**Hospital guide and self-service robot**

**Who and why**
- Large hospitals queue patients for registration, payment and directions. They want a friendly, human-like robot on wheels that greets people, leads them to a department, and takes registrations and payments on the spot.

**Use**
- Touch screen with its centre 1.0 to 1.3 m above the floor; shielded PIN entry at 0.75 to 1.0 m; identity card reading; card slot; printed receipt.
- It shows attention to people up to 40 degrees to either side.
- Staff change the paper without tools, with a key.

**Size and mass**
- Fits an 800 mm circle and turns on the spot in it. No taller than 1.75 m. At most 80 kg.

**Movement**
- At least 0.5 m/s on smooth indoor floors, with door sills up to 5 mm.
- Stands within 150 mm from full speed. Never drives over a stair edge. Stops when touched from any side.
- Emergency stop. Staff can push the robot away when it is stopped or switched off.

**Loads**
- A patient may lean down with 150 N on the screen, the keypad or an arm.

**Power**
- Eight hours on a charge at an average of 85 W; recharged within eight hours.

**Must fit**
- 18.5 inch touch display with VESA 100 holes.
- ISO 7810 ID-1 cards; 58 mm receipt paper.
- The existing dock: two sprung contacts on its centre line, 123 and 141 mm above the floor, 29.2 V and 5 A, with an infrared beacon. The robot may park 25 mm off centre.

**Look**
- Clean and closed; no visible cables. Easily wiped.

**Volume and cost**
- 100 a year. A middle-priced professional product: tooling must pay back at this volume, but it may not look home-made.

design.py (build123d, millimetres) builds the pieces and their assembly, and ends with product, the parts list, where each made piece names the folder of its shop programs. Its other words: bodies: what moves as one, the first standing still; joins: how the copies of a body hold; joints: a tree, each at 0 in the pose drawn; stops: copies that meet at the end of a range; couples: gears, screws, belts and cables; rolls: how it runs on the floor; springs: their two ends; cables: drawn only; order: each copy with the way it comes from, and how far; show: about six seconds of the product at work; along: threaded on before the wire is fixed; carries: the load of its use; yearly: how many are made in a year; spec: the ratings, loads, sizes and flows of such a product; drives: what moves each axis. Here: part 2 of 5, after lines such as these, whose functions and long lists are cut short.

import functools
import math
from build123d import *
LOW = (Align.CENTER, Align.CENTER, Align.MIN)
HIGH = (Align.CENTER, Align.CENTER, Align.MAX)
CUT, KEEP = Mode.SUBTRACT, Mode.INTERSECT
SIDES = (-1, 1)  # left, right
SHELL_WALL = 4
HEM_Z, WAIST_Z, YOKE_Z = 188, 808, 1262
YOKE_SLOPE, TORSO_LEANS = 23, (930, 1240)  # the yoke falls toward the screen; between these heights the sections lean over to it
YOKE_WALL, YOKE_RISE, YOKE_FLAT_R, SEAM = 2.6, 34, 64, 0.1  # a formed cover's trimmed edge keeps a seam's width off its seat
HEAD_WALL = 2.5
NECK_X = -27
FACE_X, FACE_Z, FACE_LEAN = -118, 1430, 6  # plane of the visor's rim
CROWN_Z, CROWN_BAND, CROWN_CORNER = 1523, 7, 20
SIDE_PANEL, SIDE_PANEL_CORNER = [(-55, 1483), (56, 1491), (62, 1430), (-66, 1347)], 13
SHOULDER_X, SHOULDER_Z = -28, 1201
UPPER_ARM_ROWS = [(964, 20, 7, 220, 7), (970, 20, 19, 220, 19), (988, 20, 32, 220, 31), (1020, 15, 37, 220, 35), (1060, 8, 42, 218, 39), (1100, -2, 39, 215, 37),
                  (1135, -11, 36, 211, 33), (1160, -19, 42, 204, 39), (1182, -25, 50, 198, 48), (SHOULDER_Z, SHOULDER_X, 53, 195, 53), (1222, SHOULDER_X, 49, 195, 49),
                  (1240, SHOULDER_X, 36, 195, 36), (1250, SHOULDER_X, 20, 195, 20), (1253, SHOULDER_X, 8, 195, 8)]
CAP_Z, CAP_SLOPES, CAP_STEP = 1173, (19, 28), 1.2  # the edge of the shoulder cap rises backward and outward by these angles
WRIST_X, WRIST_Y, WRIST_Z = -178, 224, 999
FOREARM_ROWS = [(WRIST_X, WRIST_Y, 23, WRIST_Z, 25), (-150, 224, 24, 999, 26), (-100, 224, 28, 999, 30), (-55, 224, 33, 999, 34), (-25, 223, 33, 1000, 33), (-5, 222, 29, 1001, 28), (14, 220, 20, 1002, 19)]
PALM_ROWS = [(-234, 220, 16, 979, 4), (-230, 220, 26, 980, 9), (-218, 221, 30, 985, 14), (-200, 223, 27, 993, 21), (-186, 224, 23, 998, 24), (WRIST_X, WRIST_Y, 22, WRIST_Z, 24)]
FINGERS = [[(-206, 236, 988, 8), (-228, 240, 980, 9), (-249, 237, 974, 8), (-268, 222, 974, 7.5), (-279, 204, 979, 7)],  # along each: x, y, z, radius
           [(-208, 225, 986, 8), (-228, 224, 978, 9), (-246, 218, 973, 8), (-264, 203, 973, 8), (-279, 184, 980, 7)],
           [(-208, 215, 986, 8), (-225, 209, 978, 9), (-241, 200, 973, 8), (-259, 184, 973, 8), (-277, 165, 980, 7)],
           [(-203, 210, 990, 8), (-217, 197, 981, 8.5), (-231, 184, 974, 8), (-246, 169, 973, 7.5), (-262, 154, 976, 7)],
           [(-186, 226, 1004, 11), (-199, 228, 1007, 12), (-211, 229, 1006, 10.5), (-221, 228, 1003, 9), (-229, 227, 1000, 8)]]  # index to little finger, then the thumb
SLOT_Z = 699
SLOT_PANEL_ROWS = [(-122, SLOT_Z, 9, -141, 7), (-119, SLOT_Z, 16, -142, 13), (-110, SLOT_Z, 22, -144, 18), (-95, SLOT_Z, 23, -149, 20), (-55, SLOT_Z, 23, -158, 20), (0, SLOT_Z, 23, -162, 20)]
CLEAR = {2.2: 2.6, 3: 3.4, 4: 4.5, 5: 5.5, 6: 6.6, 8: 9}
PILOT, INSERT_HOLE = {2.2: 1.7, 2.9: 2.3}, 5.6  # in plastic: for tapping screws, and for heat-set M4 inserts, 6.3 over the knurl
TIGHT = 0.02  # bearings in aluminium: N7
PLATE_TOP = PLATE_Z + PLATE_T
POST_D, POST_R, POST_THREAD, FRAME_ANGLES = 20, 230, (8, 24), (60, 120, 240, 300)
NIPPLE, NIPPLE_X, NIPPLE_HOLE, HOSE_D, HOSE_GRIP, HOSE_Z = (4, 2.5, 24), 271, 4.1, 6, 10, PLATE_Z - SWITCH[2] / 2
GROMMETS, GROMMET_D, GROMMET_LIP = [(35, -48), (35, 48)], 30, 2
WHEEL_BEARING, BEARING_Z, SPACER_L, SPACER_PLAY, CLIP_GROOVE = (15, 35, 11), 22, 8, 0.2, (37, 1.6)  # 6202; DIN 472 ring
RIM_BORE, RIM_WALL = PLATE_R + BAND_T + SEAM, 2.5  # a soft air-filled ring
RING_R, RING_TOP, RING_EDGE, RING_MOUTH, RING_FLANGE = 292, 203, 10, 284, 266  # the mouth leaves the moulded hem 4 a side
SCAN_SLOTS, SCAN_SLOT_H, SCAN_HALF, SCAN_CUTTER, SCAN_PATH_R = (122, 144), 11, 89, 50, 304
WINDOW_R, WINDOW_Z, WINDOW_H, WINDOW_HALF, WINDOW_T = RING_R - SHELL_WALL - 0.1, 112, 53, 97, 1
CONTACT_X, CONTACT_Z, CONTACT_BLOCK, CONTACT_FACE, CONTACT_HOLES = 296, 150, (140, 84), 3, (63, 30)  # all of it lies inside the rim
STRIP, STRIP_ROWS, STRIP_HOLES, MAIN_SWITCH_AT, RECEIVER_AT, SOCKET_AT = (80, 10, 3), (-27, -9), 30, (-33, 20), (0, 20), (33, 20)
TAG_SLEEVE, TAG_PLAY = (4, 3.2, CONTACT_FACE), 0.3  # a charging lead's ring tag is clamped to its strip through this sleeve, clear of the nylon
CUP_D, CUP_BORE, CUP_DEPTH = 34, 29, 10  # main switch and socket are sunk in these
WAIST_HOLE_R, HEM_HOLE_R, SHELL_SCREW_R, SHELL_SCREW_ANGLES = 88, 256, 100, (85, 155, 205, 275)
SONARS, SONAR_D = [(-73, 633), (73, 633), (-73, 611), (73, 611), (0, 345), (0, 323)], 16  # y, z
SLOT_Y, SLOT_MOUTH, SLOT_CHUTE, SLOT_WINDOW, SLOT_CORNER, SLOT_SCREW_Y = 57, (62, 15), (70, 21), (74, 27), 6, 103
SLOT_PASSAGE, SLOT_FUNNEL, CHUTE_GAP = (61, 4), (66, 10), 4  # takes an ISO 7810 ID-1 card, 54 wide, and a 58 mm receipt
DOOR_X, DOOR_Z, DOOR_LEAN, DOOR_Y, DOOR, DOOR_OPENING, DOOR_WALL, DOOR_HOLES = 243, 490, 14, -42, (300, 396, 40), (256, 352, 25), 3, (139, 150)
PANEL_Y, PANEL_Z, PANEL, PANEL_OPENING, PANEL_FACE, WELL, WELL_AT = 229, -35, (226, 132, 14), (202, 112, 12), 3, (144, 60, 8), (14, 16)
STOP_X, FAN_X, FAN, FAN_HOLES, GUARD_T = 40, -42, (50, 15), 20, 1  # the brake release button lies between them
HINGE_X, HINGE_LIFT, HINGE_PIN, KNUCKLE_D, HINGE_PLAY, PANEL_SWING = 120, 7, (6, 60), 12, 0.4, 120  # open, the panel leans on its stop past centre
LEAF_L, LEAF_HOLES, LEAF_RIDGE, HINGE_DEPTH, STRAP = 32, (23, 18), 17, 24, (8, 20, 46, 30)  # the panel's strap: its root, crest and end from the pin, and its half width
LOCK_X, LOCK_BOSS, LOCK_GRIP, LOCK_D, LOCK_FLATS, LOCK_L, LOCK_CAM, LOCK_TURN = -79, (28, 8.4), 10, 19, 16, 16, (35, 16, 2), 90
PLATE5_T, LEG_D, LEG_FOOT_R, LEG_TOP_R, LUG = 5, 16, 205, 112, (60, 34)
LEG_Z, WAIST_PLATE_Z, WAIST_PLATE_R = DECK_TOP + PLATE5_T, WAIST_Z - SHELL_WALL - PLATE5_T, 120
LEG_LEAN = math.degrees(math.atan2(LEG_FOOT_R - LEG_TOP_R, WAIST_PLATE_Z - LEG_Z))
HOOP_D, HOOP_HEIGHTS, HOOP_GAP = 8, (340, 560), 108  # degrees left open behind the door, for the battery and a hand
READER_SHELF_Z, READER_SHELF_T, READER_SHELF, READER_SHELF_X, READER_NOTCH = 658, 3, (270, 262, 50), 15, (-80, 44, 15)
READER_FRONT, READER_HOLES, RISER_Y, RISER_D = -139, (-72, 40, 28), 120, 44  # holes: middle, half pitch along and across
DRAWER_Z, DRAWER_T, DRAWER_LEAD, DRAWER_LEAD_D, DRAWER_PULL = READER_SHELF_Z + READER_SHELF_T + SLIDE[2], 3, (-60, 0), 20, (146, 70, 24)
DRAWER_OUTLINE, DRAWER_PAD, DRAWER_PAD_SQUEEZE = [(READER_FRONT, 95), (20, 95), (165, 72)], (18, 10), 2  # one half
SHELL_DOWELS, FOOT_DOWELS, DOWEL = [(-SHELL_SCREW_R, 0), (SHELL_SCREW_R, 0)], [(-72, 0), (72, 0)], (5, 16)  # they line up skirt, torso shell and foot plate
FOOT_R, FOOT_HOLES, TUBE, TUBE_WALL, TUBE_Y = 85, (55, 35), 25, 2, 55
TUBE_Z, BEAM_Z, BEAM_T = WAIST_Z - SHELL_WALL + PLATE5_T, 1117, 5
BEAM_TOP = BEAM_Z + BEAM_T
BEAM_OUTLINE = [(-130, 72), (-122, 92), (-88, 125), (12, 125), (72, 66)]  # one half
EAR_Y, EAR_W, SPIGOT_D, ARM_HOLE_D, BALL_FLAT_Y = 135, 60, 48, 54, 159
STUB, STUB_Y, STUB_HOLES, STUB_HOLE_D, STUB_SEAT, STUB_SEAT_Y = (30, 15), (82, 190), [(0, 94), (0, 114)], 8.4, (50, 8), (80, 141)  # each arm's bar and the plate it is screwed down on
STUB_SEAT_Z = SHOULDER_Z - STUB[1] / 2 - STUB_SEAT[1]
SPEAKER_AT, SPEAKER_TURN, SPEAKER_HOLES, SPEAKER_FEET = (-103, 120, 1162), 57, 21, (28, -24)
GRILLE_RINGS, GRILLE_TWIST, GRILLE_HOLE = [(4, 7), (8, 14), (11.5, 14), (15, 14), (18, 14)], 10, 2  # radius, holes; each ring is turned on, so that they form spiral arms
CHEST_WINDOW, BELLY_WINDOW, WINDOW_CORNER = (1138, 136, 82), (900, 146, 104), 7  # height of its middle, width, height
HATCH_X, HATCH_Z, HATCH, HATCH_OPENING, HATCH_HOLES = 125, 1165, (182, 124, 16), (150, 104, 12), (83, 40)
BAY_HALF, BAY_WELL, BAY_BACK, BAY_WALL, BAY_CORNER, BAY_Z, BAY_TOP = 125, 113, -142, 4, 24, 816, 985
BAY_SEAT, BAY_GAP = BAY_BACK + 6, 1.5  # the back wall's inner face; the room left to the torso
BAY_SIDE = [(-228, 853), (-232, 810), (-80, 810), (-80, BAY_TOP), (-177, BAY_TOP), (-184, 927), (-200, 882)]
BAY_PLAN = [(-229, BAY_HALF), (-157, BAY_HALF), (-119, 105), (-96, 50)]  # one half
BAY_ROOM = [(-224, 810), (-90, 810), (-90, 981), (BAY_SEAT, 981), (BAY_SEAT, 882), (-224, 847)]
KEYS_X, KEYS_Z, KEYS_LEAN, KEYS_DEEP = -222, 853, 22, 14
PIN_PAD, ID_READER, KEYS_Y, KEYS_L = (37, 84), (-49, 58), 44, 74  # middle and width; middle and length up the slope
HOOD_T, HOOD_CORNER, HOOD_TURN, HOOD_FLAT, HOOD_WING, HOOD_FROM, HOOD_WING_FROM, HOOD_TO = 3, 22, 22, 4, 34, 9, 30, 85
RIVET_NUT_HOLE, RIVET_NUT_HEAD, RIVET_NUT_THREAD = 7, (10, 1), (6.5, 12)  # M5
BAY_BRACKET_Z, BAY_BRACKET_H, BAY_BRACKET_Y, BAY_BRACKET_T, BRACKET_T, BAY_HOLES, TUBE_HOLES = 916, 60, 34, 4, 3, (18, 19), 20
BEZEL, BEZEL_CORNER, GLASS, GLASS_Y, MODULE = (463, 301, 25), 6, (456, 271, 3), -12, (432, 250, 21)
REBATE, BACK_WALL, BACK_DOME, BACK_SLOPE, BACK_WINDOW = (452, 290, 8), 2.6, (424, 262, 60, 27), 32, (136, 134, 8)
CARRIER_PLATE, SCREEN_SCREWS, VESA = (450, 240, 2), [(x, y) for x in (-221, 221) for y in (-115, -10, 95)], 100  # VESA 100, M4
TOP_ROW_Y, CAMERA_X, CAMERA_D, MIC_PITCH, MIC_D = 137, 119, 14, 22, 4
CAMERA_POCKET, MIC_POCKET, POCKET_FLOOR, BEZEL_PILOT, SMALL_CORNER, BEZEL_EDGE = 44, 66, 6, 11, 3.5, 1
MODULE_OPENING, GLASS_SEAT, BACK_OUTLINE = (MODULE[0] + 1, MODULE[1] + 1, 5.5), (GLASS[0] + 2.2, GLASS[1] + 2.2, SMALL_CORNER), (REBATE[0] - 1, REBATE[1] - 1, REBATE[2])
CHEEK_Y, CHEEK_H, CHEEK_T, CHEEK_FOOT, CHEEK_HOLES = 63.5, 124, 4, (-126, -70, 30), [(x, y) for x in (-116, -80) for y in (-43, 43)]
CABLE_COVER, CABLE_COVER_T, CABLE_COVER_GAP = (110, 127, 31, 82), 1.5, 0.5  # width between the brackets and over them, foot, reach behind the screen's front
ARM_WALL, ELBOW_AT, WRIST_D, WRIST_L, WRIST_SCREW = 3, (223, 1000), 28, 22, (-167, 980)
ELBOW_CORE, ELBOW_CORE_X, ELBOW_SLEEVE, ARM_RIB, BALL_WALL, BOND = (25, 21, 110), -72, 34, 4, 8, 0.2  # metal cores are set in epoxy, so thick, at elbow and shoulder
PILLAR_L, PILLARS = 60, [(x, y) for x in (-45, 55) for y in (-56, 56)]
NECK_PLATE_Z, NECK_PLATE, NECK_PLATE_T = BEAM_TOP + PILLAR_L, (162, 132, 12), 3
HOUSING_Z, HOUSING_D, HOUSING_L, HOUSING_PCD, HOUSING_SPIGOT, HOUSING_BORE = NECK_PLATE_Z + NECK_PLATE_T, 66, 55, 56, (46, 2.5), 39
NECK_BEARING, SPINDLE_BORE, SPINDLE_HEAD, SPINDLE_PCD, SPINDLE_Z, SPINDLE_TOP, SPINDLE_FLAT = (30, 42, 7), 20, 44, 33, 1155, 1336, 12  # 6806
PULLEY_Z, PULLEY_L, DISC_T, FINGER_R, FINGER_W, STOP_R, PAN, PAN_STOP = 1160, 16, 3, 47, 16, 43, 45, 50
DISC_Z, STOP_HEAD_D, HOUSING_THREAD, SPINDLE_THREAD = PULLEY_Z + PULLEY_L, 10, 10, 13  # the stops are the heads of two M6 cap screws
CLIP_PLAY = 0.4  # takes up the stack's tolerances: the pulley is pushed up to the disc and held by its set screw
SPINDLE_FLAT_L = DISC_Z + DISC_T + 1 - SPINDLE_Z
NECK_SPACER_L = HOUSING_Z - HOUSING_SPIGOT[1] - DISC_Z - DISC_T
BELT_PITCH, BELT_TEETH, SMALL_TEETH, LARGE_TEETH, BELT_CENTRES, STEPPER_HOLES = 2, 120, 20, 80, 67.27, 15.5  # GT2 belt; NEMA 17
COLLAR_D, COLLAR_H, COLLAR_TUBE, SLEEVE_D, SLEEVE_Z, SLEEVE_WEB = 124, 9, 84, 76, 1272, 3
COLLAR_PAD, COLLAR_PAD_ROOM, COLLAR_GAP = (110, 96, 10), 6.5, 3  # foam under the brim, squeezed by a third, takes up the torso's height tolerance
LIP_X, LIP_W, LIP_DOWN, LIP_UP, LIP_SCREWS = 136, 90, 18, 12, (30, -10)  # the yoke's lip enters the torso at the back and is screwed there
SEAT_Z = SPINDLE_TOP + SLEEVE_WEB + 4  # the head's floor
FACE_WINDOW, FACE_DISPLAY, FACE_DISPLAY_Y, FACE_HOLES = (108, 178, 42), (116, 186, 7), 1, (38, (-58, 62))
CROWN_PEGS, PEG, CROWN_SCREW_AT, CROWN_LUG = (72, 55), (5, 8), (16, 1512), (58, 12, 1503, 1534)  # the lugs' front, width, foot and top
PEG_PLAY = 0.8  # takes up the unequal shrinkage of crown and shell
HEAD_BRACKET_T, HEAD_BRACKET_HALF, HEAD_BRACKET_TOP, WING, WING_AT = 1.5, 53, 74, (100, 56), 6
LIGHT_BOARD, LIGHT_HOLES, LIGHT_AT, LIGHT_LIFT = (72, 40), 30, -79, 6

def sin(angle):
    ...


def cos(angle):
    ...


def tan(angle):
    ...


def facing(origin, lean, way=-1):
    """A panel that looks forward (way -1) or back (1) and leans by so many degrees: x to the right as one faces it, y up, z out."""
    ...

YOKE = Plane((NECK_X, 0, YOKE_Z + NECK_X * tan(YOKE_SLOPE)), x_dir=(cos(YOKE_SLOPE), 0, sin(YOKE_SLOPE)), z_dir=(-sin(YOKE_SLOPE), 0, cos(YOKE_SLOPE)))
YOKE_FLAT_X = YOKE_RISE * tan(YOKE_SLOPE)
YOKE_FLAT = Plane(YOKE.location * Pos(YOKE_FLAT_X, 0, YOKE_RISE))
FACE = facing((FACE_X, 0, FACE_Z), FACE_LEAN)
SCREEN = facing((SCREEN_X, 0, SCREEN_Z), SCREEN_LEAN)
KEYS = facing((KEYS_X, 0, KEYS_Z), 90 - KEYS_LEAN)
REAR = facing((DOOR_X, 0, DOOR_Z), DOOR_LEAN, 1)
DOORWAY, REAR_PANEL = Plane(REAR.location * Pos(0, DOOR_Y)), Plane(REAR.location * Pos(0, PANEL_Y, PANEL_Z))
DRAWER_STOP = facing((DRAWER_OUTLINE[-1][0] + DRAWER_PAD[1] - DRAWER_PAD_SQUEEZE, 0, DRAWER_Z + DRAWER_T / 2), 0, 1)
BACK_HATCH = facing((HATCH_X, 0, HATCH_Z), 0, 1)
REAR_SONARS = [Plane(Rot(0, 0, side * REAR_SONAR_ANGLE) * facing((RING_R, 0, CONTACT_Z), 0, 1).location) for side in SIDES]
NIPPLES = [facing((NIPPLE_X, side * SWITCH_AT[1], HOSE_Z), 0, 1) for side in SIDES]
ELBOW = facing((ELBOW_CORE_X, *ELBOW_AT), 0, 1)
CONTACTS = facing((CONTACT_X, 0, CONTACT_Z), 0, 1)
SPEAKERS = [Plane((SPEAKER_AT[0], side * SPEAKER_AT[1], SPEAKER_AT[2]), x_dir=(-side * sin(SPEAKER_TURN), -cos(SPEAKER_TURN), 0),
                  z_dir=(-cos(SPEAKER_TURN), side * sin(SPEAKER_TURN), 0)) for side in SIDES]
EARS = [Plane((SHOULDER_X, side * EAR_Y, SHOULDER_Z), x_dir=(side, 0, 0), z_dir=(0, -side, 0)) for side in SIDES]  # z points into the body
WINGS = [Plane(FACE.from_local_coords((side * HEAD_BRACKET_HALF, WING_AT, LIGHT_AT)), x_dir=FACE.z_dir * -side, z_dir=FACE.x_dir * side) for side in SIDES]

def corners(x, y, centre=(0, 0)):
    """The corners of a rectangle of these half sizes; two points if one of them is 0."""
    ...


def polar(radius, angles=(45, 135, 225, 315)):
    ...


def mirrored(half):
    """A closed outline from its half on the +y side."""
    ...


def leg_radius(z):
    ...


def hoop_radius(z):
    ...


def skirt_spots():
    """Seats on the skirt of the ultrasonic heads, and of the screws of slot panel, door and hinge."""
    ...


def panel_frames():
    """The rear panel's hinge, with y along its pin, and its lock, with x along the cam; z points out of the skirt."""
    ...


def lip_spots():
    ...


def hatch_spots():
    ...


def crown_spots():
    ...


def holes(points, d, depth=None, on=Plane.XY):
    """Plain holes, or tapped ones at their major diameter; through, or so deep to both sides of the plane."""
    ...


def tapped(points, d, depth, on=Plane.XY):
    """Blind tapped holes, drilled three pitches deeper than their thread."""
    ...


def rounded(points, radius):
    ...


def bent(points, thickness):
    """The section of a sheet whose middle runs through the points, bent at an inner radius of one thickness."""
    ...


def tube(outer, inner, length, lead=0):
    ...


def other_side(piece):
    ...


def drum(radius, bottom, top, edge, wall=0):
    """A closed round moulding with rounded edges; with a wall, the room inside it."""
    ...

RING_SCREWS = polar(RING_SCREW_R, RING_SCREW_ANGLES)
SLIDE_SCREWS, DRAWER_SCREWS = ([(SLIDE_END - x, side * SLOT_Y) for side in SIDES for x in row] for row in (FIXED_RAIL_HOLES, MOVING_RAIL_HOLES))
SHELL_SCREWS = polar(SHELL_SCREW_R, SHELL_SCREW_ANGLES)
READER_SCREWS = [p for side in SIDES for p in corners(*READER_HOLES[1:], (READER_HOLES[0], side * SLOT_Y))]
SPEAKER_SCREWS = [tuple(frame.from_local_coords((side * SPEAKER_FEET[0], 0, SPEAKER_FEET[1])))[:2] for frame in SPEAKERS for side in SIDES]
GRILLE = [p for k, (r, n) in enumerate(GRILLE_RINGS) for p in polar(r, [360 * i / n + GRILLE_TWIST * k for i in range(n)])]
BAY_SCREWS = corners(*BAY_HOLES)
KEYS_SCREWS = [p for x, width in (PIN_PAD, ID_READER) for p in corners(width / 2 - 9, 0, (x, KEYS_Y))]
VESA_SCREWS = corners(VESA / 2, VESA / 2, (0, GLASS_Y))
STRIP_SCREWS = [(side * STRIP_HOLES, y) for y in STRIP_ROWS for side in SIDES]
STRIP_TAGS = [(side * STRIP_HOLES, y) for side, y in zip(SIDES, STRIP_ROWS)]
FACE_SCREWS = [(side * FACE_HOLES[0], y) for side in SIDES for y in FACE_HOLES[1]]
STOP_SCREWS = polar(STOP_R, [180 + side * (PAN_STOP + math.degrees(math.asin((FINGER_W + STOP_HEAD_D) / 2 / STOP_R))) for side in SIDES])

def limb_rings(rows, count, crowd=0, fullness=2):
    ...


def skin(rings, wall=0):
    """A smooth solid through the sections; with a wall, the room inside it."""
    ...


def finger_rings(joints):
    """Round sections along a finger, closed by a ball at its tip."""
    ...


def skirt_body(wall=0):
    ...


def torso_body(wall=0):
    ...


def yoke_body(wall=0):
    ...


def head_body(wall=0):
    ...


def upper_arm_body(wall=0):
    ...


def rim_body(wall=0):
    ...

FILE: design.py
def make_bumper_rim():
    """A safety edge of plasticised PVC, 65 Shore A. A dent of 2 mm anywhere round it opens both bumper switches, and it gives 7 more."""
    with BuildPart() as rim:
        add(rim_body())
        add(rim_body(RIM_WALL), mode=CUT)
        with Locations(*NIPPLES):
            Hole(NIPPLE_HOLE / 2, NIPPLE[2])
    return rim.part


def ring_body(wall=0):
    return drum(RING_R, PLATE_TOP, RING_TOP, RING_EDGE, wall)


RING_PORTS = [(MAIN_SWITCH_AT, CUP_D + 2), (SOCKET_AT, CUP_D + 2), (RECEIVER_AT, SONAR_D + 4), *[((side * STRIP_HOLES, sum(STRIP_ROWS) / 2), 25) for side in SIDES]]  # behind the contact block


def make_base_ring():
    with BuildPart() as ring:
        add(ring_body())
        add(ring_body(SHELL_WALL), mode=CUT)
        holes([(0, 0)], 2 * RING_MOUTH, 2 * SHELL_WALL, Plane.XY.offset(RING_TOP))
        Hole(RING_FLANGE, RING_TOP)
        holes(RING_SCREWS, CLEAR[4], 2 * SHELL_WALL, Plane.XY.offset(PLATE_TOP))
        with BuildSketch(*[Plane.XY.offset(z) for z in SCAN_SLOTS]):  # the scanner looks out through these
            SlotArc(CenterArc((0, 0), SCAN_PATH_R, 180 - SCAN_HALF, 2 * SCAN_HALF), SCAN_CUTTER)
        extrude(amount=SCAN_SLOT_H, mode=CUT)
        for spot, d in RING_PORTS:
            holes([spot], d, 30, CONTACTS)
        holes(corners(*CONTACT_HOLES), INSERT_HOLE, 30, CONTACTS)
        with Locations(*REAR_SONARS):
            Hole(SONAR_D / 2, 10)
    return ring.part


def make_scanner_window():
    with BuildPart() as window:
        with BuildSketch(Plane.XZ):
            with Locations((WINDOW_R, 0)):
                Rectangle(WINDOW_T, WINDOW_H, align=(Align.MAX, Align.MIN))
        revolve(axis=Axis.Z, revolution_arc=2 * WINDOW_HALF)
    return window.part


def make_contact_block():
    with BuildPart() as block:
        with BuildSketch():
            RectangleRounded(*CONTACT_BLOCK, 10)
        extrude(amount=-25)
        fillet(block.faces().sort_by(Axis.Z)[-1].edges(), 2)
        with Locations(Location((0, 0, -CONTACT_X), (90, 0, 0))):
            Cylinder(RING_R + 0.05, 200, mode=CUT)
        with Locations(MAIN_SWITCH_AT, SOCKET_AT):
            Cylinder(CUP_D / 2, CUP_DEPTH + CONTACT_FACE, align=HIGH)
            Hole(CUP_BORE / 2, CUP_DEPTH)
        with Locations(*[(x, y, -CONTACT_FACE) for x, y in STRIP_SCREWS], *[(x, y, TAG_PLAY - CONTACT_FACE) for x, y in STRIP_TAGS]):  # flat seats for screw heads and ring tags
            Cylinder(4.5, 10, align=HIGH, mode=CUT)
        holes([MAIN_SWITCH_AT], 23.2)
        holes([SOCKET_AT, RECEIVER_AT], 16.3)
        holes(STRIP_SCREWS, CLEAR[3])
        holes(STRIP_TAGS, TAG_SLEEVE[0] + TAG_PLAY)
        holes(corners(*CONTACT_HOLES), CLEAR[4])
        holes(corners(*CONTACT_HOLES), 7.8, 6)
    return block.part


def make_charging_strip():
    with BuildPart() as strip:
        with BuildSketch():
            SlotOverall(*STRIP[:2])
        extrude(amount=STRIP[2])
        holes(corners(STRIP_HOLES, 0), 3)
    return strip.part


# ------------------------------------------------------------------ skirt frame, a weldment
def make_frame_lug():
    with BuildPart() as lug:
        with BuildSketch():
            with Locations((POST_R + LUG[1] / 2, 0)):
                RectangleRounded(*LUG, 10, align=(Align.MAX, Align.CENTER))
        extrude(amount=PLATE5_T)
        holes([(POST_R, 0)], CLEAR[8])
    return lug.part


LEG_L = (WAIST_PLATE_Z - LEG_Z) / cos(LEG_LEAN)


def make_frame_leg():
    with BuildPart() as leg:
        with Locations((0, 0, LEG_L / 2)):
            Cylinder(LEG_D / 2, LEG_L + LEG_D)
        for z, keep in ((0, Keep.TOP), (LEG_L, Keep.BOTTOM)):
            split(bisect_by=Plane((0, 0, z), z_dir=(sin(LEG_LEAN), 0, cos(LEG_LEAN))), keep=keep)
    return leg.part


def hoop(z):
    with BuildPart() as wire:
        with BuildSketch(Plane.XZ):
            with Locations((hoop_radius(z), 0)):
                Circle(HOOP_D / 2)
        revolve(axis=Axis.Z, revolution_arc=360 - HOOP_GAP)
    return wire.part


def make_lower_hoop():
    return hoop(HOOP_HEIGHTS[0])


def make_upper_hoop():
    return hoop(HOOP_HEIGHTS[1])


def make_reader_shelf():
    start, width, corner = READER_NOTCH
    with BuildPart() as shelf:
        with BuildSketch() as outline:
            with Locations((READER_SHELF_X, 0)):
                RectangleRounded(*READER_SHELF)
            with Locations((start, 0), Location((0, RISER_Y - width / 2), 90)):  # the drawer's leads run along the first notch; the harness rises through the second
                RectangleRounded(READER_SHELF[0], width, corner, align=(Align.MIN, Align.CENTER), mode=CUT)
            fillet(outline.vertices().filter_by(lambda v: abs(min(abs(v.X), abs(v.Y)) - width / 2) < 0.01 and max(v.X, v.Y) > RISER_Y), 4)
        extrude(amount=READER_SHELF_T)
        holes(polar(leg_radius(READER_SHELF_Z + READER_SHELF_T / 2), FRAME_ANGLES), LEG_D + 1)
        holes(SLIDE_SCREWS, 4)
    return shelf.part


def make_drawer():
    """Brings printer and card reader out of the back, for a new roll, a jam or an exchange."""
    with BuildPart() as drawer:
        extrude(rounded(mirrored(DRAWER_OUTLINE), 8), amount=DRAWER_T, dir=(0, 0, 1))
        with BuildSketch():
            with Locations((DRAWER_PULL[0], 0)):
                SlotOverall(*DRAWER_PULL[1:], rotation=90)
        extrude(amount=DRAWER_T, mode=CUT)
        holes([DRAWER_LEAD], DRAWER_LEAD_D)
        holes(READER_SCREWS + DRAWER_SCREWS, CLEAR[4])
    return drawer.part


def make_waist_plate():
    with BuildPart() as plate:
        Cylinder(WAIST_PLATE_R, PLATE5_T, align=LOW)
        Hole(RISER_D / 2)
        holes(corners(*FOOT_HOLES) + SHELL_SCREWS, 5)
        holes(SHELL_DOWELS + FOOT_DOWELS, DOWEL[0] - TIGHT)
    return plate.part


# ------------------------------------------------------------------ skirt
SKIRT_HOLES = (SONAR_D, CLEAR[2.2], INSERT_HOLE, INSERT_HOLE)


def make_skirt():
    with BuildPart() as skirt:
        add(skirt_body())
        add(skirt_body(SHELL_WALL), mode=CUT)
        holes([(0, 0)], 2 * WAIST_HOLE_R, 10, Plane.XY.offset(WAIST_Z))
        holes([(0, 0)], 2 * HEM_HOLE_R, 10, Plane.XY.offset(HEM_Z))
        holes(SHELL_SCREWS + SHELL_DOWELS, CLEAR[5], 10, Plane.XY.offset(WAIST_Z))
        with BuildSketch(REAR):
            with Locations((0, DOOR_Y)):
                RectangleRounded(*DOOR_OPENING)
            with Locations((0, PANEL_Y)):
                RectangleRounded(*PANEL_OPENING)
        extrude(amount=70, both=True, mode=CUT)
        with BuildSketch(facing((READER_FRONT, 0, SLOT_Z), 0)):
            with Locations(*corners(SLOT_Y, 0)):
                RectangleRounded(*SLOT_WINDOW, SLOT_CORNER)
        extrude(amount=50, mode=CUT)
        for seats, d in zip(skirt_spots(), SKIRT_HOLES):
            with Locations(*seats):
                Hole(d / 2, 10)
    return skirt.part


def shell_cover(body, frame, outline, seats=(), below=None):
    """A cover that lies on a shell, with its screw holes."""
    with BuildPart() as cover:
        add(frame.to_local_coords(body(-DOOR_WALL - SEAM)))
        with BuildSketch():
            RectangleRounded(*outline)
        extrude(amount=90, both=True, mode=KEEP)
        add(below or frame.to_local_coords(body(-SEAM)), mode=CUT)
        for seat in seats:
            holes([(0, 0)], CLEAR[4], 10, frame.location.inverse() * seat.location)
    return cover.part


def make_service_door():
    return shell_cover(skirt_body, DOORWAY, DOOR, skirt_spots()[2])


def make_rear_panel():
    """The locked door of the drawer, with a well for the stop button, the brake release and the fan"""
    width, height, corner = WELL
    well, (hinge, lock) = Plane((*WELL_AT, 0)), (Plane(REAR_PANEL.location.inverse() * frame.location) for frame in panel_frames())
    with BuildPart() as below:
        add(REAR_PANEL.to_local_coords(skirt_body(-SEAM)))
        with BuildSketch(well.offset(-PANEL_FACE)):
            RectangleRounded(*WELL)
        extrude(amount=45, mode=CUT)
        with Locations(REAR_PANEL.location.inverse() * DRAWER_STOP.location):  # a boss, whose rubber pad keeps the drawer home
            Cylinder(DRAWER_PAD[0] / 2 + 1, 45, align=LOW, mode=CUT)
    root, crest, end, half = STRAP
    with BuildPart() as strap:  # carries the hinge's load to the wall of the well
        with BuildSketch(hinge.location * Plane.XZ.location):
            Polygon((-root, 0), (-crest, 0), (-end, -HINGE_LIFT), (-end, -HINGE_DEPTH), (-root, -HINGE_DEPTH), align=None)
        extrude(amount=half, both=True)
        with BuildSketch(hinge):
            Polygon(*mirrored([(-root, HINGE_PIN[1] / 4), (-crest, half), (-end, half)]), align=None)
        extrude(amount=-HINGE_DEPTH, mode=KEEP)
        add(REAR_PANEL.to_local_coords(skirt_body(-DOOR_WALL / 2)), mode=CUT)
    with BuildPart() as panel:
        add(shell_cover(skirt_body, REAR_PANEL, PANEL, below=below.part))
        add(strap.part)
        with BuildSketch(well):
            RectangleRounded(width - 5, height - 5, corner - 2.5)
        extrude(amount=45, mode=CUT)
        holes([(STOP_X, 0)], 22.3, 5, well)  # IEC 60947 panel hole
        holes([(0, 0)], 16.3, 5, well)
        with BuildSketch(well):  # air slots
            for y in range(-20, 21, 5):
                with Locations((FAN_X, y)):
                    SlotOverall(2 * math.sqrt(23 ** 2 - y * y), 3)
        extrude(amount=-PANEL_FACE, mode=CUT)
        holes(corners(FAN_HOLES, FAN_HOLES, (FAN_X, 0)), 4.6, 5, well)
        with Locations(lock):
            Cylinder(LOCK_BOSS[0] / 2, LOCK_GRIP, align=HIGH)
        extrude(lock * lock_section(0.3), amount=-LOCK_L, mode=CUT)
        with BuildSketch(hinge.location * Plane.XZ.location):
            Circle(KNUCKLE_D / 2)
            Rectangle(crest, KNUCKLE_D / 2, align=Align.MAX)
        extrude(amount=HINGE_PIN[1] / 4, both=True)
        holes([(0, 0)], HINGE_PIN[0] + HINGE_PLAY, half, hinge.location * Plane.XZ.location)
    return panel.part


def make_hinge_leaf():
    radius, (pin, length), hinge = KNUCKLE_D / 2, HINGE_PIN, panel_frames()[0]
    with BuildPart() as leaf:
        with BuildSketch(Plane.XZ):  # the ridge is the panel's stop
            Circle(radius)
            Polygon((0, 0), (0, -HINGE_DEPTH), (LEAF_L, -HINGE_DEPTH), (LEAF_L, -2), *polar(LEAF_RIDGE, [0, 170 - PANEL_SWING, 180 - PANEL_SWING]), align=None)
            Circle(pin / 2 + SEAM, mode=CUT)
        extrude(amount=length / 2, both=True)
        add(hinge.to_local_coords(skirt_body(-SEAM)), mode=CUT)
        with BuildSketch(Plane.XZ):  # room for the panel's knuckle
            Circle(radius + HINGE_PLAY)
            Rectangle(KNUCKLE_D, HINGE_DEPTH, align=(Align.CENTER, Align.MAX))
        extrude(amount=length / 4 + HINGE_PLAY / 2, both=True, mode=CUT)
        with Locations(*[hinge.location.inverse() * seat.offset(DOOR_WALL + SEAM + KNUCKLE_D).location for seat in skirt_spots()[3]]):
            CounterBoreHole(CLEAR[4] / 2, 4.25, KNUCKLE_D)
    return leaf.part


def make_slot_panel():
    rows = SLOT_PANEL_ROWS + [(-row[0], *row[1:]) for row in SLOT_PANEL_ROWS[-2::-1]]
    back = facing((READER_FRONT - CHUTE_GAP, 0, SLOT_Z), 0)
    with BuildPart() as panel:
        add(Plane.ZX * skin(limb_rings(rows, 24, 0.8, 3.5)))
        add(skirt_body(-0.1), mode=CUT)
        for size, corner, start, length, mode in ((SLOT_CHUTE, 5, 0, 24, Mode.ADD), (SLOT_MOUTH, 4, 21, 30, CUT), (SLOT_PASSAGE, 1, 0, 30, CUT)):
            with BuildSketch(back.offset(start)):
                with Locations(*corners(SLOT_Y, 0)):
                    RectangleRounded(*size, corner)
            extrude(amount=length, mode=mode)
        with BuildSketch(back):  # leads card and receipt in from the units behind
            with Locations(*corners(SLOT_Y, 0)):
                RectangleRounded(*SLOT_FUNNEL, 4)
        extrude(amount=12, taper=16, mode=CUT)
        with Locations(*skirt_spots()[1]):
            Hole(PILOT[2.2] / 2, 6.5)
    return panel.part


# ------------------------------------------------------------------ torso frame, a weldment
def make_foot_plate():
    with BuildPart() as plate:
        Cylinder(FOOT_R, PLATE5_T, align=LOW)
        Hole(RISER_D / 2 + GROMMET_LIP + 2)
        holes(corners(*FOOT_HOLES), CLEAR[5])
        holes(FOOT_DOWELS, DOWEL[0] + 0.3)
    return plate.part


TUBE_NUTS = corners(0, TUBE_HOLES, (0, BAY_BRACKET_Z - TUBE_Z))


def make_torso_post():
    with BuildPart() as post:
        with BuildSketch():
            RectangleRounded(TUBE, TUBE, 2 * TUBE_WALL)
            RectangleRounded(TUBE - 2 * TUBE_WALL, TUBE - 2 * TUBE_WALL, TUBE_WALL, mode=CUT)
        extrude(amount=BEAM_Z - TUBE_Z)
        holes(TUBE_NUTS, RIVET_NUT_HOLE, 5, Plane.YZ.offset(-TUBE / 2))
    return post.part


def make_shoulder_beam():
    middle, top = EAR_Y - BEAM_T / 2, STUB_SEAT_Z - BEAM_Z
    with BuildPart() as beam:
        ears = bent([(-middle, top), (-middle, BEAM_T / 2), (middle, BEAM_T / 2), (middle, top)], BEAM_T)
        extrude(Plane.YZ.offset(SHOULDER_X) * ears, amount=EAR_W / 2, both=True)
        fillet(beam.edges().filter_by(Axis.Y).group_by(Axis.Z)[-1], 4)
        extrude(rounded(mirrored(BEAM_OUTLINE), 8), amount=BEAM_T, dir=(0, 0, 1))
        Hole(RISER_D / 2)
        holes(corners(*FOOT_HOLES), 12)  # a driver reaches the foot plate's screws through these
        holes(PILLARS + CHEEK_HOLES, 5)
        holes(SPEAKER_SCREWS, 4, BEAM_T)
    return beam.part


def make_shoulder_seat():
    with BuildPart() as seat:
        with BuildSketch():
            with Locations((0, sum(STUB_SEAT_Y) / 2)):
                RectangleRounded(STUB_SEAT[0], STUB_SEAT_Y[1] - STUB_SEAT_Y[0], 4)
        extrude(amount=STUB_SEAT[1])
        holes(STUB_HOLES, 8)
    return seat.part


def make_speaker_bracket():
    floor = BEAM_TOP - SPEAKER_AT[2]
    with BuildPart() as bracket:
        extrude(Plane.ZY * bent([(-BRACKET_T / 2, 30), (-BRACKET_T / 2, floor + BRACKET_T / 2), (-32, floor + BRACKET_T / 2)], BRACKET_T), amount=34, both=True)
        Hole(24, 4)
        holes(corners(SPEAKER_HOLES, SPEAKER_HOLES), 3, 4)
        holes([(side * SPEAKER_FEET[0], SPEAKER_FEET[1]) for side in SIDES], CLEAR[4], None, Plane.XZ)
    return bracket.part


# ------------------------------------------------------------------ torso covers
def make_torso_shell():
    with BuildPart() as torso:
        add(torso_body())
        add(torso_body(SHELL_WALL), mode=CUT)
        split(bisect_by=YOKE, keep=Keep.BOTTOM)
        holes([(0, 0)], 2 * WAIST_HOLE_R, 10, Plane.XY.offset(WAIST_Z))
        holes(SHELL_SCREWS + SHELL_DOWELS, CLEAR[5], 10, Plane.XY.offset(WAIST_Z))
        with BuildSketch(facing((0, 0, 0), 0)):  # the brackets of screen and keypad bay come out here
            for z, width, height in (CHEST_WINDOW, BELLY_WINDOW):
                with Locations((0, z)):
                    RectangleRounded(width, height, WINDOW_CORNER)
        extrude(amount=200, mode=CUT)
        with BuildSketch(BACK_HATCH):  # the way to the neck's drive, the speakers and the screws of arms and screen
            RectangleRounded(*HATCH_OPENING)
        extrude(amount=40, both=True, mode=CUT)
        with Locations(*hatch_spots()):
            Hole(INSERT_HOLE / 2, 10)
        with Locations(*lip_spots()):
            Hole(CLEAR[3] / 2, 10)
        holes([(0, 0)], ARM_HOLE_D, 2 * EAR_Y + 40, EARS[0])
        for frame in SPEAKERS:
            holes(GRILLE, GRILLE_HOLE, 26, frame)
    return torso.part


def make_back_hatch():
    return shell_cover(torso_body, BACK_HATCH, HATCH, hatch_spots())


YOKE_HOLE, YOKE_HOLE_X = (COLLAR_TUBE / cos(YOKE_SLOPE) + 2, COLLAR_TUBE + 1), YOKE_FLAT_X - 0.5


def make_yoke():
    with BuildPart() as yoke:
        add(yoke_body())
        add(yoke_body(YOKE_WALL), mode=CUT)
        split(bisect_by=Plane.XY.offset(SEAM))
        with BuildSketch():
            with Locations((YOKE_HOLE_X, 0)):
                SlotOverall(*YOKE_HOLE)
        extrude(amount=2 * YOKE_RISE, mode=CUT)
    return yoke.part


def make_yoke_lip():
    with BuildPart() as tongue:
        with Locations((LIP_X, 0, -LIP_DOWN)):
            Box(30, LIP_W, LIP_DOWN + 1, align=(Align.MIN, Align.CENTER, Align.MIN))
        add(YOKE.to_local_coords(torso_body(SHELL_WALL + SEAM)), mode=KEEP)
    with BuildPart() as lip:
        with Locations((LIP_X, 0, 1)):
            Box(30, LIP_W, LIP_UP, align=(Align.MIN, Align.CENTER, Align.MIN))
        add(yoke_body(YOKE_WALL + SEAM), mode=KEEP)
        add(tongue.part)
        with Locations(*[YOKE.location.inverse() * seat.location for seat in lip_spots()]):
            Hole(PILOT[2.9] / 2, 25)
    return lip.part


BAY_FOOT_X = -TUBE / 2 - RIVET_NUT_HEAD[1]
BAY_REACH = BAY_FOOT_X - BAY_SEAT


def make_bay_bracket():
    with BuildPart() as bracket:
        foot, top = BAY_BRACKET_T / 2, BAY_REACH - BAY_BRACKET_T / 2
        extrude(Plane.XZ * bent([(TUBE_Y + 10, foot), (BAY_BRACKET_Y, foot), (BAY_BRACKET_Y, top), (BAY_HOLES[0] - 10, top)], BAY_BRACKET_T), amount=BAY_BRACKET_H / 2, both=True)
        holes(corners(0, TUBE_HOLES, (TUBE_Y, 0)), CLEAR[5])
        holes(BAY_SCREWS[2:], 4)
    return bracket.part


def bay_block(wall=0):
    """The bay as seen from above, rounded along its foot; with a wall, the room inside it."""
    with BuildPart() as block:
        with BuildSketch(Plane.XY.offset(BAY_Z + wall)):
            add(rounded(mirrored(BAY_PLAN), BAY_CORNER))
            if wall:
                offset(amount=-wall)
        extrude(amount=BAY_TOP - BAY_Z + 5)
        fillet(block.faces().sort_by(Axis.Z)[0].edges(), BAY_CORNER - 1 - wall)
    return block.part

def make_keypad_bay():
    deck = [(x, KEYS_Z + (x - KEYS_X) * tan(KEYS_LEAN)) for x in (KEYS_X - 20, BAY_BACK)]
    with BuildPart() as room:
        extrude(Plane.XZ * rounded(BAY_ROOM, 1), amount=BAY_WELL - 2, both=True)
        add(bay_block(BAY_WALL), mode=KEEP)
        with Locations((BAY_SEAT + 1, 0, BAY_Z + BAY_CORNER)):  # open toward the torso
            Box(50, 150, BAY_TOP - BAY_Z - BAY_CORNER - BAY_WALL - 1, align=(Align.MIN, Align.CENTER, Align.MIN))
        with BuildSketch(KEYS):  # a tub under each of the two units
            for x, width in (PIN_PAD, ID_READER):
                with Locations((x, KEYS_Y)):
                    RectangleRounded(width + 6, KEYS_L + 6, 5)
        extrude(amount=-KEYS_DEEP - BAY_WALL, mode=CUT)
    with BuildPart() as bay:
        extrude(Plane.XZ * rounded(BAY_SIDE, 9), amount=BAY_HALF + 5, both=True)
        add(bay_block(), mode=KEEP)
        with BuildSketch(Plane.XZ):  # the well between the cheeks
            Polygon(*deck, (BAY_BACK, BAY_TOP + 5), (KEYS_X - 20, BAY_TOP + 5), align=None)
        extrude(amount=BAY_WELL, both=True, mode=CUT)
        add(room.part, mode=CUT)
        add(torso_body(-BAY_GAP), mode=CUT)
        for x, width in (PIN_PAD, ID_READER):
            with BuildSketch(KEYS):
                with Locations((x, KEYS_Y)):
                    RectangleRounded(width + 0.6, KEYS_L + 0.6, 3)
            extrude(amount=-KEYS_DEEP, mode=CUT)
            holes([(x, KEYS_Y + 18)], 14, 8, KEYS.offset(-KEYS_DEEP))
        holes(KEYS_SCREWS, CLEAR[3], 8, KEYS.offset(-KEYS_DEEP))
        holes(KEYS_SCREWS, 8, 30, KEYS.offset(-KEYS_DEEP - 34))  # a driver reaches the units' screws from below
        holes(BAY_SCREWS, CLEAR[4], 8, facing((BAY_BACK, 0, BAY_BRACKET_Z), 0))
    return bay.part


def make_privacy_hood():
    edge = BAY_WELL - 0.1 - HOOD_T / 2
    corner, crown = HOOD_CORNER + HOOD_T / 2, (edge - (HOOD_CORNER + HOOD_T / 2) * (1 - sin(HOOD_TURN)) - HOOD_FLAT * cos(HOOD_TURN)) / sin(HOOD_TURN)
    with BuildPart() as hood:
        with BuildSketch(Plane.XZ.offset(-HOOD_FROM)):
            with BuildLine():
                path = Line((edge, 1), (edge, HOOD_WING))
                for radius, turn in ((corner, 90 - HOOD_TURN), (0, 0), (crown, 2 * HOOD_TURN), (0, 0), (corner, 90 - HOOD_TURN)):
                    path = JernArc(path @ 1, path % 1, radius, turn) if radius else Line(path @ 1, path @ 1 + (path % 1) * HOOD_FLAT)
                Line(path @ 1, (-edge, 1))
            trace(line_width=HOOD_T)
        extrude(amount=HOOD_TO - HOOD_FROM, dir=(0, 1, 0))
        with BuildSketch(Plane.YZ):  # the wings slope back
            Polygon((HOOD_FROM, 1), (HOOD_WING_FROM, 1), (HOOD_FROM, HOOD_WING - 3), align=None)
        extrude(amount=BAY_HALF, both=True, mode=CUT)
    return hood.part


# ------------------------------------------------------------------ screen
BRACKET_FACE = MODULE[2] + CARRIER_PLATE[2]


@functools.cache
def make_right_screen_bracket():
    middle, face = CHEEK_Y - CHEEK_T / 2, -BRACKET_FACE - CHEEK_T / 2
    front, back, inner = CHEEK_FOOT
    fold = BEAM_TOP + 2 * CHEEK_T
    side_view = [SCREEN.from_local_coords((0, GLASS_Y + y * CHEEK_H / 2, z)) for y, z in ((1, 0), (-1, 0), (-1, -42))]
    with BuildPart() as bracket:
        angle = bent([(-middle, -220), (-middle, face), (-inner, face)], CHEEK_T)
        extrude(SCREEN.location * Pos(0, GLASS_Y, 0) * (Plane.XZ * angle), amount=CHEEK_H / 2, both=True)
        with BuildSketch(Plane.XZ):
            Polygon(*[(p.X, p.Z) for p in side_view], (front - 6, fold), (back, fold), (back, side_view[0].Z), align=None)
        extrude(amount=2 * CHEEK_Y, both=True, mode=KEEP)
        foot = bent([(middle, fold + 2), (middle, BEAM_TOP + CHEEK_T / 2), (inner, BEAM_TOP + CHEEK_T / 2)], CHEEK_T)
        extrude(Plane.YZ.offset(front) * foot, amount=back - front, dir=(1, 0, 0))
        holes(CHEEK_HOLES, CLEAR[5], 5, Plane.XY.offset(BEAM_TOP))
        holes(VESA_SCREWS, CLEAR[4], 5, SCREEN.offset(-BRACKET_FACE))
    return bracket.part


def make_left_screen_bracket():
    return other_side(make_right_screen_bracket())


def make_cable_cover():
    """Hides the display's cables where they cross from the chest to the screen."""
    between, over, foot, end = CABLE_COVER
    back, top = -BRACKET_FACE - CHEEK_T - CABLE_COVER_T / 2, GLASS_Y + CHEEK_H / 2 + CABLE_COVER_GAP + CABLE_COVER_T / 2
    with BuildPart() as cover:
        extrude(Plane.ZY * bent([(back, foot), (back, top), (-end, top)], CABLE_COVER_T), amount=between / 2, both=True)
        with Locations((0, top, -end)):  # its wings lie over the brackets
            Box(over, CABLE_COVER_T, end / 2, align=LOW)
        holes(VESA_SCREWS, CLEAR[4], 5, Plane.XY.offset(back))
    return cover.part


def make_screen_carrier():
    with BuildPart() as carrier:
        with BuildSketch():
            with Locations((0, GLASS_Y)):
                RectangleRounded(*CARRIER_PLATE[:2], 8)
                Circle(18, mode=CUT)
                with Locations(*corners(140, 0)):
                    RectangleRounded(100, 150, 20, mode=CUT)
        extrude(amount=CARRIER_PLATE[2])
        holes(VESA_SCREWS, CLEAR[4])
        holes(SCREEN_SCREWS, CLEAR[3])
    return carrier.part


TOP_POCKETS = [(CAMERA_X, CAMERA_POCKET), (0, MIC_POCKET)]
POCKET_Y, POCKET_H = 124.5, 40
MICS = [(k * MIC_PITCH, TOP_ROW_Y) for k in (-1, 0, 1)]


def make_screen_bezel():  # the line printed above the glass, that the robot is no walking aid, isn't drawn
    with BuildPart() as bezel:
        with BuildSketch():
            RectangleRounded(*BEZEL[:2], BEZEL_CORNER)
            with Locations((0, GLASS_Y)):
                RectangleRounded(*MODULE_OPENING, mode=CUT)
        extrude(amount=-BEZEL[2])
        chamfer(bezel.faces().sort_by(Axis.Z)[-1].outer_wire().edges(), BEZEL_EDGE)
        with BuildSketch():
            with Locations((0, GLASS_Y)):
                RectangleRounded(*GLASS_SEAT)
        extrude(amount=-GLASS[2], mode=CUT)
        with BuildSketch(Plane.XY.offset(-MODULE[2])):
            RectangleRounded(*REBATE)
        extrude(amount=-BEZEL[2], mode=CUT)
        with BuildSketch(Plane.XY.offset(-POCKET_FLOOR)):
            for x, width in TOP_POCKETS:
                with Locations((x, POCKET_Y)):
                    RectangleRounded(width, POCKET_H, SMALL_CORNER)
        extrude(amount=-BEZEL[2], mode=CUT)
        holes([(CAMERA_X, TOP_ROW_Y)], CAMERA_D)
        holes(MICS, MIC_D)
        holes(SCREEN_SCREWS, PILOT[2.9], BEZEL_PILOT, Plane.XY.offset(-MODULE[2]))
    return bezel.part


def back_form(lift):
    """The shallow dome of the screen's back on a slab, so far above the forming tool."""
    width, height, corner, depth = BACK_DOME
    grow = lift * tan(BACK_SLOPE / 2)
    with BuildPart() as dome:
        with Locations((0, 0, lift)):
            Box(REBATE[0] + 40, REBATE[1] + 40, 10, align=HIGH)
        with BuildSketch(Plane.XY.offset(lift)):
            RectangleRounded(width + 2 * grow, height + 2 * grow, corner + grow)
        extrude(amount=depth, taper=90 - BACK_SLOPE)
        fillet(dome.faces().sort_by(Axis.Z)[-1].edges(), 12 + lift)
        fillet(dome.faces().filter_by(Axis.Z).sort_by(Axis.Z)[1].inner_wires()[0].edges(), 8 - lift)
    return dome.part


def make_screen_back():
    with BuildPart() as back:
        add(back_form(BACK_WALL))
        add(back_form(0), mode=CUT)
        with BuildSketch():
            RectangleRounded(*BACK_OUTLINE)
            with Locations((0, GLASS_Y)):
                RectangleRounded(*BACK_WINDOW, mode=CUT)
        extrude(amount=50, mode=KEEP)
        holes(SCREEN_SCREWS, CLEAR[3])
    return back.part


# ------------------------------------------------------------------ arms: the right one, mirrored for the left
def make_shoulder_stub():
    with BuildPart() as stub:
        with Locations((0, sum(STUB_Y) / 2)):
            Box(STUB[0], STUB_Y[1] - STUB_Y[0], STUB[1])
        holes(STUB_HOLES, STUB_HOLE_D)
    return stub.part


def make_elbow_core():
    return tube(*ELBOW_CORE)


@functools.cache
def make_right_upper_arm():
    shoulder = Plane((SHOULDER_X, STUB_SEAT_Y[1] + 1, SHOULDER_Z), x_dir=(1, 0, 0), z_dir=(0, 1, 0))
    socket = STUB_Y[1] - shoulder.origin.Y
    with BuildPart() as room:
        add(upper_arm_body(ARM_WALL))
        split(bisect_by=Plane.ZX.offset(BALL_FLAT_Y + BALL_WALL))
        with Locations(ELBOW):  # the core's sleeve runs from wall to wall
            Cylinder(ELBOW_SLEEVE / 2, 2 * ELBOW_CORE[2], align=LOW, mode=CUT)
    with BuildPart() as cap:
        add(upper_arm_body(-CAP_STEP))
        split(bisect_by=Plane((SHOULDER_X, UPPER_ARM_ROWS[-1][3], CAP_Z), z_dir=(-tan(CAP_SLOPES[0]), -tan(CAP_SLOPES[1]), 1)))
    with BuildPart() as arm:
        add(upper_arm_body())
        add(cap.part)
        split(bisect_by=Plane.ZX.offset(BALL_FLAT_Y))
        add(room.part, mode=CUT)
        with Locations(shoulder):
            Cylinder(SPIGOT_D / 2, socket + ARM_WALL, align=LOW)
            chamfer(arm.faces().sort_by(Axis.Y)[0].edges(), 1)
            Box(STUB[0] + 2 * BOND, STUB[1] + 2 * BOND, socket, align=LOW, mode=CUT)
            Hole(6, socket + 2 * ARM_WALL)  # the resin drains here
        with Locations(ELBOW):
            Cylinder(ELBOW_CORE[0] / 2 + BOND, ELBOW_CORE[2], align=LOW, mode=CUT)
    return arm.part


@functools.cache
def make_right_forearm():
    rings = limb_rings(FOREARM_ROWS, 14)
    wrist = facing((WRIST_X, WRIST_Y, WRIST_Z), 0, 1)
    with BuildPart() as room:
        add(Plane.YZ * skin(rings[2:11], ARM_WALL))
        with BuildSketch(ELBOW.offset(-ARM_WALL)):  # four ribs tie the core's sleeve to the wall
            Circle(ELBOW_SLEEVE / 2)
            with PolarLocations(0, 2, 45, 180):
                Rectangle(3 * ELBOW_SLEEVE, ARM_RIB)
        extrude(amount=ELBOW_CORE[2], mode=CUT)
    with BuildPart() as arm:
        add(Plane.YZ * skin(rings))
        add(upper_arm_body(-0.3), mode=CUT)
        add(room.part, mode=CUT)
        with Locations(ELBOW):
            Cylinder(ELBOW_CORE[0] / 2 + BOND, ELBOW_CORE[2], align=LOW, mode=CUT)
            Hole(ELBOW_CORE[1] / 2, 2 * ARM_WALL)
        holes([(0, 0)], WRIST_D, WRIST_L, wrist)
        holes([(0, 0)], WRIST_D - 8, 45, wrist)
        holes([(WRIST_SCREW[0], WRIST_Y)], CLEAR[3], 8, Plane.XY.offset(WRIST_SCREW[1]))
        holes([(WRIST_SCREW[0], WRIST_Y)], 6.4, 5, Plane.XY.offset(WRIST_SCREW[1] - 5))
    return arm.part


@functools.cache
def make_right_hand():
    with BuildPart() as hand:
        add(Plane.YZ * skin(limb_rings(PALM_ROWS, 12, 0.5)))
        for joints in FINGERS:
            add(skin(finger_rings(joints)))
        with Locations(Plane((WRIST_X, WRIST_Y, WRIST_Z), z_dir=(1, 0, 0))):
            Cylinder(WRIST_D / 2 - 0.15, WRIST_L - 1, align=LOW)
        chamfer(hand.faces().filter_by(GeomType.PLANE).sort_by(Axis.X)[-1].edges(), 1)
        holes([(WRIST_SCREW[0], WRIST_Y)], PILOT[2.9], 15, Plane.XY.offset(WRIST_SCREW[1]))
    return hand.part


def make_left_upper_arm():
    return other_side(make_right_upper_arm())


def make_left_forearm():
    return other_side(make_right_forearm())


def make_left_hand():
    return other_side(make_right_hand())


# ------------------------------------------------------------------ neck
def make_neck_plate():
    with BuildPart() as plate:
        with BuildSketch():
            with Locations((-5 - NECK_X, 0)):
                RectangleRounded(*NECK_PLATE)
            Circle(HOUSING_SPIGOT[0] / 2 + 0.1, mode=CUT)
            with Locations((BELT_CENTRES, 0)):  # the stepper slides in these to tighten the belt
                SlotCenterToCenter(3, 22.4, mode=CUT)
                with Locations(*corners(STEPPER_HOLES, STEPPER_HOLES)):
                    SlotCenterToCenter(3, CLEAR[3], mode=CUT)
        extrude(amount=NECK_PLATE_T)
        holes(polar(HOUSING_PCD / 2), CLEAR[4])
        holes([(x - NECK_X, y) for x, y in PILLARS], CLEAR[5])
        holes(STOP_SCREWS, CLEAR[6])
        holes([(-STOP_R, 0)], 8)  # M8 x 1
    return plate.part


def make_neck_housing():
    _, outside, width = NECK_BEARING
    with BuildPart() as housing:
        Cylinder(HOUSING_D / 2, HOUSING_L, align=LOW)
        Cylinder(HOUSING_SPIGOT[0] / 2, HOUSING_SPIGOT[1], align=HIGH)
        Hole(HOUSING_BORE / 2)
        for z in (-HOUSING_SPIGOT[1], HOUSING_L):
            holes([(0, 0)], outside - TIGHT, width, Plane.XY.offset(z))
        ends = housing.faces().sort_by(Axis.Z)
        chamfer(ends[0].edges() + ends[-1].edges(), 0.5)
        for z in (0, HOUSING_L):
            tapped(polar(HOUSING_PCD / 2), 4, HOUSING_THREAD, Plane.XY.offset(z))
    return housing.part


SPINDLE_D, SPINDLE_SHOULDER, SPINDLE_L = NECK_BEARING[0] - 0.03, HOUSING_Z + HOUSING_L - SPINDLE_Z, SPINDLE_TOP - SPINDLE_Z  # the inner rings are set with retaining compound
SPINDLE_GROOVE, SPINDLE_STEP = (28.6, 1.6, PULLEY_Z - CLIP_PLAY - SPINDLE_Z), (34, 4)  # for a DIN 471 ring: diameter, width, upper flank; the step bears on the inner ring


def make_neck_spindle():
    d = SPINDLE_D
    with BuildPart() as spindle:
        Cylinder(d / 2, SPINDLE_SHOULDER, align=LOW)
        with Locations((0, 0, SPINDLE_L)):
            Cylinder(SPINDLE_STEP[0] / 2, SPINDLE_L - SPINDLE_SHOULDER, align=HIGH)
            Cylinder(SPINDLE_HEAD / 2, SPINDLE_L - SPINDLE_SHOULDER - SPINDLE_STEP[1], align=HIGH)
        ends = spindle.faces().sort_by(Axis.Z)
        chamfer(ends[0].edges() + ends[-1].edges(), 0.5)
        Hole(SPINDLE_BORE / 2)
        with Locations((0, 0, SPINDLE_GROOVE[2] - SPINDLE_GROOVE[1])):
            add(tube(d + 2, SPINDLE_GROOVE[0], SPINDLE_GROOVE[1]), mode=CUT)
        with Locations((SPINDLE_FLAT, 0, 0)):  # clocks the stop disc and takes the pulley's set screw
            Box(5, d, SPINDLE_FLAT_L, align=(Align.MIN, Align.CENTER, Align.MIN), mode=CUT)
        tapped(polar(SPINDLE_PCD / 2), 4, SPINDLE_THREAD, Plane.XY.offset(SPINDLE_L))
    return spindle.part


def make_neck_spacer():
    return tube(SPINDLE_STEP[0], NECK_BEARING[0] + SPACER_PLAY, NECK_SPACER_L)


def make_stop_disc():
    with BuildPart() as disc:
        with BuildSketch():
            Circle(21)
            RectangleRounded(FINGER_R, FINGER_W, 2, align=(Align.MAX, Align.CENTER))
        extrude(amount=DISC_T)
        with BuildSketch():
            Circle(NECK_BEARING[0] / 2 + 0.1)
            with Locations((SPINDLE_FLAT + 0.1, 0)):
                Rectangle(5, 30, align=(Align.MIN, Align.CENTER), mode=CUT)
        extrude(amount=DISC_T, mode=CUT)
    return disc.part


def make_collar():
    floor, brim = Plane((NECK_X, 0, HOUSING_Z + HOUSING_L)), YOKE_FLAT
    with BuildPart() as collar:
        with Locations(brim.offset(COLLAR_H)):
            Cylinder(COLLAR_D / 2, COLLAR_H - COLLAR_GAP, align=HIGH)
        fillet(collar.faces().sort_by(Axis(brim.origin, brim.z_dir))[-1].edges(), COLLAR_H - COLLAR_GAP - 0.5)
        holes([(0, 0)], COLLAR_PAD[0] + 6, COLLAR_PAD_ROOM, brim)
        with Locations(floor):
            Cylinder(COLLAR_TUBE / 2, 100, align=LOW)
        split(bisect_by=brim.offset(COLLAR_H), keep=Keep.BOTTOM)
        with Locations(floor.offset(4)):
            Cylinder(SLEEVE_D / 2 + 1, 100, align=LOW, mode=CUT)
        holes([(0, 0)], SPINDLE_HEAD + 2, 10, floor)
        holes(polar(HOUSING_PCD / 2), CLEAR[4], 10, floor)
    return collar.part


def make_collar_pad():
    return tube(*COLLAR_PAD)


def make_neck_sleeve():
    with BuildPart() as sleeve:
        Cylinder(SLEEVE_D / 2, SPINDLE_TOP + SLEEVE_WEB - SLEEVE_Z, align=LOW)
        chamfer(sleeve.edges().filter_by(GeomType.CIRCLE), 0.8)
        Hole(SLEEVE_D / 2 - HEAD_WALL, SPINDLE_TOP - SLEEVE_Z - 5)
        Hole(SPINDLE_HEAD / 2 + 0.2, SPINDLE_TOP - SLEEVE_Z)
        Hole(SPINDLE_BORE / 2 + 0.5)
        holes(polar(SPINDLE_PCD / 2), CLEAR[4])
    return sleeve.part


# ------------------------------------------------------------------ head
def white_zone():
    """All that lies behind the crown's band and under the crown, seen from the side."""
    low, band = FACE.from_local_coords((0, -150, -CROWN_BAND)), FACE.from_local_coords((0, 0, -CROWN_BAND))
    top = (band.X + (CROWN_Z - band.Z) * tan(FACE_LEAN), CROWN_Z)
    return Plane.XZ * rounded([(low.X, low.Z), (150, low.Z), (150, CROWN_Z), top], CROWN_CORNER)


def side_window(play):
    with BuildSketch() as window:
        add(rounded(SIDE_PANEL, SIDE_PANEL_CORNER))
        if play:
            offset(amount=play)
    return Plane.XZ * window.sketch


def make_head_shell():
    seat = Plane((NECK_X, 0, SEAT_Z))
    with BuildPart() as room:
        add(head_body(HEAD_WALL))
        with Locations(seat):
            Cylinder(SLEEVE_D / 2 + 4, 60, align=HIGH, mode=CUT)
        with BuildSketch(FACE):  # bosses for the crown's pegs
            with Locations(*corners(CROWN_PEGS[0] + 15, CROWN_PEGS[1])):
                SlotOverall(40, 10)
        extrude(amount=-CROWN_BAND - 13, mode=CUT)
    with BuildPart() as shell:
        add(head_body())
        add(room.part, mode=CUT)
        extrude(white_zone(), amount=120, both=True, mode=KEEP)
        extrude(side_window(0.15), amount=120, both=True, mode=CUT)
        with Locations(seat.offset(-4)):
            Cylinder(SLEEVE_D / 2 + 0.3, 60, align=HIGH, mode=CUT)
        holes([(0, 0)], SPINDLE_BORE + 1, 5, seat)
        holes(polar(SPINDLE_PCD / 2), CLEAR[4], 5, seat)
        holes(corners(*CROWN_PEGS), PEG[0] + PEG_PLAY, CROWN_BAND + PEG[1] + 1, FACE)
        with Locations(*crown_spots()):
            Hole(CLEAR[3] / 2, 5)
    return shell.part


def make_crown():
    """The dark crown and the frame of the face."""
    with BuildPart() as room:
        add(head_body(HEAD_WALL))
        split(bisect_by=FACE.offset(-CROWN_BAND), keep=Keep.BOTTOM)
    with BuildPart() as lip:  # locates the visor
        add(head_body(HEAD_WALL + 1))
        split(bisect_by=FACE.offset(2), keep=Keep.BOTTOM)
        split(bisect_by=FACE)
    front, width, foot, top = CROWN_LUG
    lugs = []
    for low, wall in ((CROWN_Z + 1, 1), (foot, HEAD_WALL + SEAM)):  # they grow from the crown and hang inside the shell, for two screws from behind
        with BuildPart() as lug:
            with Locations(*[(front, side * CROWN_SCREW_AT[0], low) for side in SIDES]):
                Box(40, width, top - low, align=(Align.MIN, Align.CENTER, Align.MIN))
            add(head_body(wall), mode=KEEP)
        lugs += lug.solids()
    with BuildPart() as crown:
        add(head_body())
        split(bisect_by=FACE, keep=Keep.BOTTOM)
        add(room.part, mode=CUT)
        extrude(white_zone(), amount=120, both=True, mode=CUT)
        add([lip.part, *lugs])
        with BuildSketch(FACE):
            with Locations((0, FACE_DISPLAY_Y)):
                RectangleRounded(*FACE_WINDOW)
        extrude(amount=CROWN_BAND + 1, both=True, mode=CUT)
        with Locations(FACE.offset(-CROWN_BAND)):
            with Locations(*corners(*CROWN_PEGS)):
                Cylinder(PEG[0] / 2, PEG[1], align=HIGH)
        with Locations(*crown_spots()):
            Hole(PILOT[2.9] / 2, 11)
    return crown.part


def make_visor():
    with BuildPart() as visor:
        add(FACE.to_local_coords(head_body()))
        add(FACE.to_local_coords(head_body(HEAD_WALL)), mode=CUT)
        split(bisect_by=Plane.XY.offset(SEAM))
    return visor.part


@functools.cache
def make_right_side_panel():
    with BuildPart() as panel:
        add(head_body())
        extrude(side_window(0), amount=120, dir=(0, 1, 0), mode=KEEP)
        add(head_body(HEAD_WALL), mode=CUT)
    return panel.part


def make_left_side_panel():
    return other_side(make_right_side_panel())


FACE_BACK = CROWN_BAND + 0.5 + FACE_DISPLAY[2]


def make_head_bracket():
    t = HEAD_BRACKET_T
    upright, middle = FACE.offset(-FACE_BACK - t / 2), HEAD_BRACKET_HALF - t / 2
    top, low = upright.from_local_coords((0, HEAD_BRACKET_TOP, 0)), SEAT_Z + t / 2
    with BuildPart() as bracket:
        extrude(Plane.XZ * bent([(top.X, top.Z), (top.X - (top.Z - low) * tan(FACE_LEAN), low), (NECK_X + 26, low)], t), amount=middle - 2 * t, both=True)
        wings = bent([(-middle, -WING[0]), (-middle, 0), (middle, 0), (middle, -WING[0])], t)
        extrude(upright.location * Pos(0, WING_AT, 0) * (Plane.XZ * wings), amount=WING[1] / 2, both=True)
        with BuildSketch(upright):  # the display's player board looks through this
            RectangleRounded(62, 92, 5)
        extrude(amount=t, both=True, mode=CUT)
        holes(FACE_SCREWS, CLEAR[3], t, upright)
        holes([(0, 0)], SPINDLE_BORE, 3, Plane((NECK_X, 0, SEAT_Z)))
        holes(polar(SPINDLE_PCD / 2), CLEAR[4], 3, Plane((NECK_X, 0, SEAT_Z)))
        holes(corners(LIGHT_HOLES, 0), 4.2, None, WINGS[0])
    return bracket.part
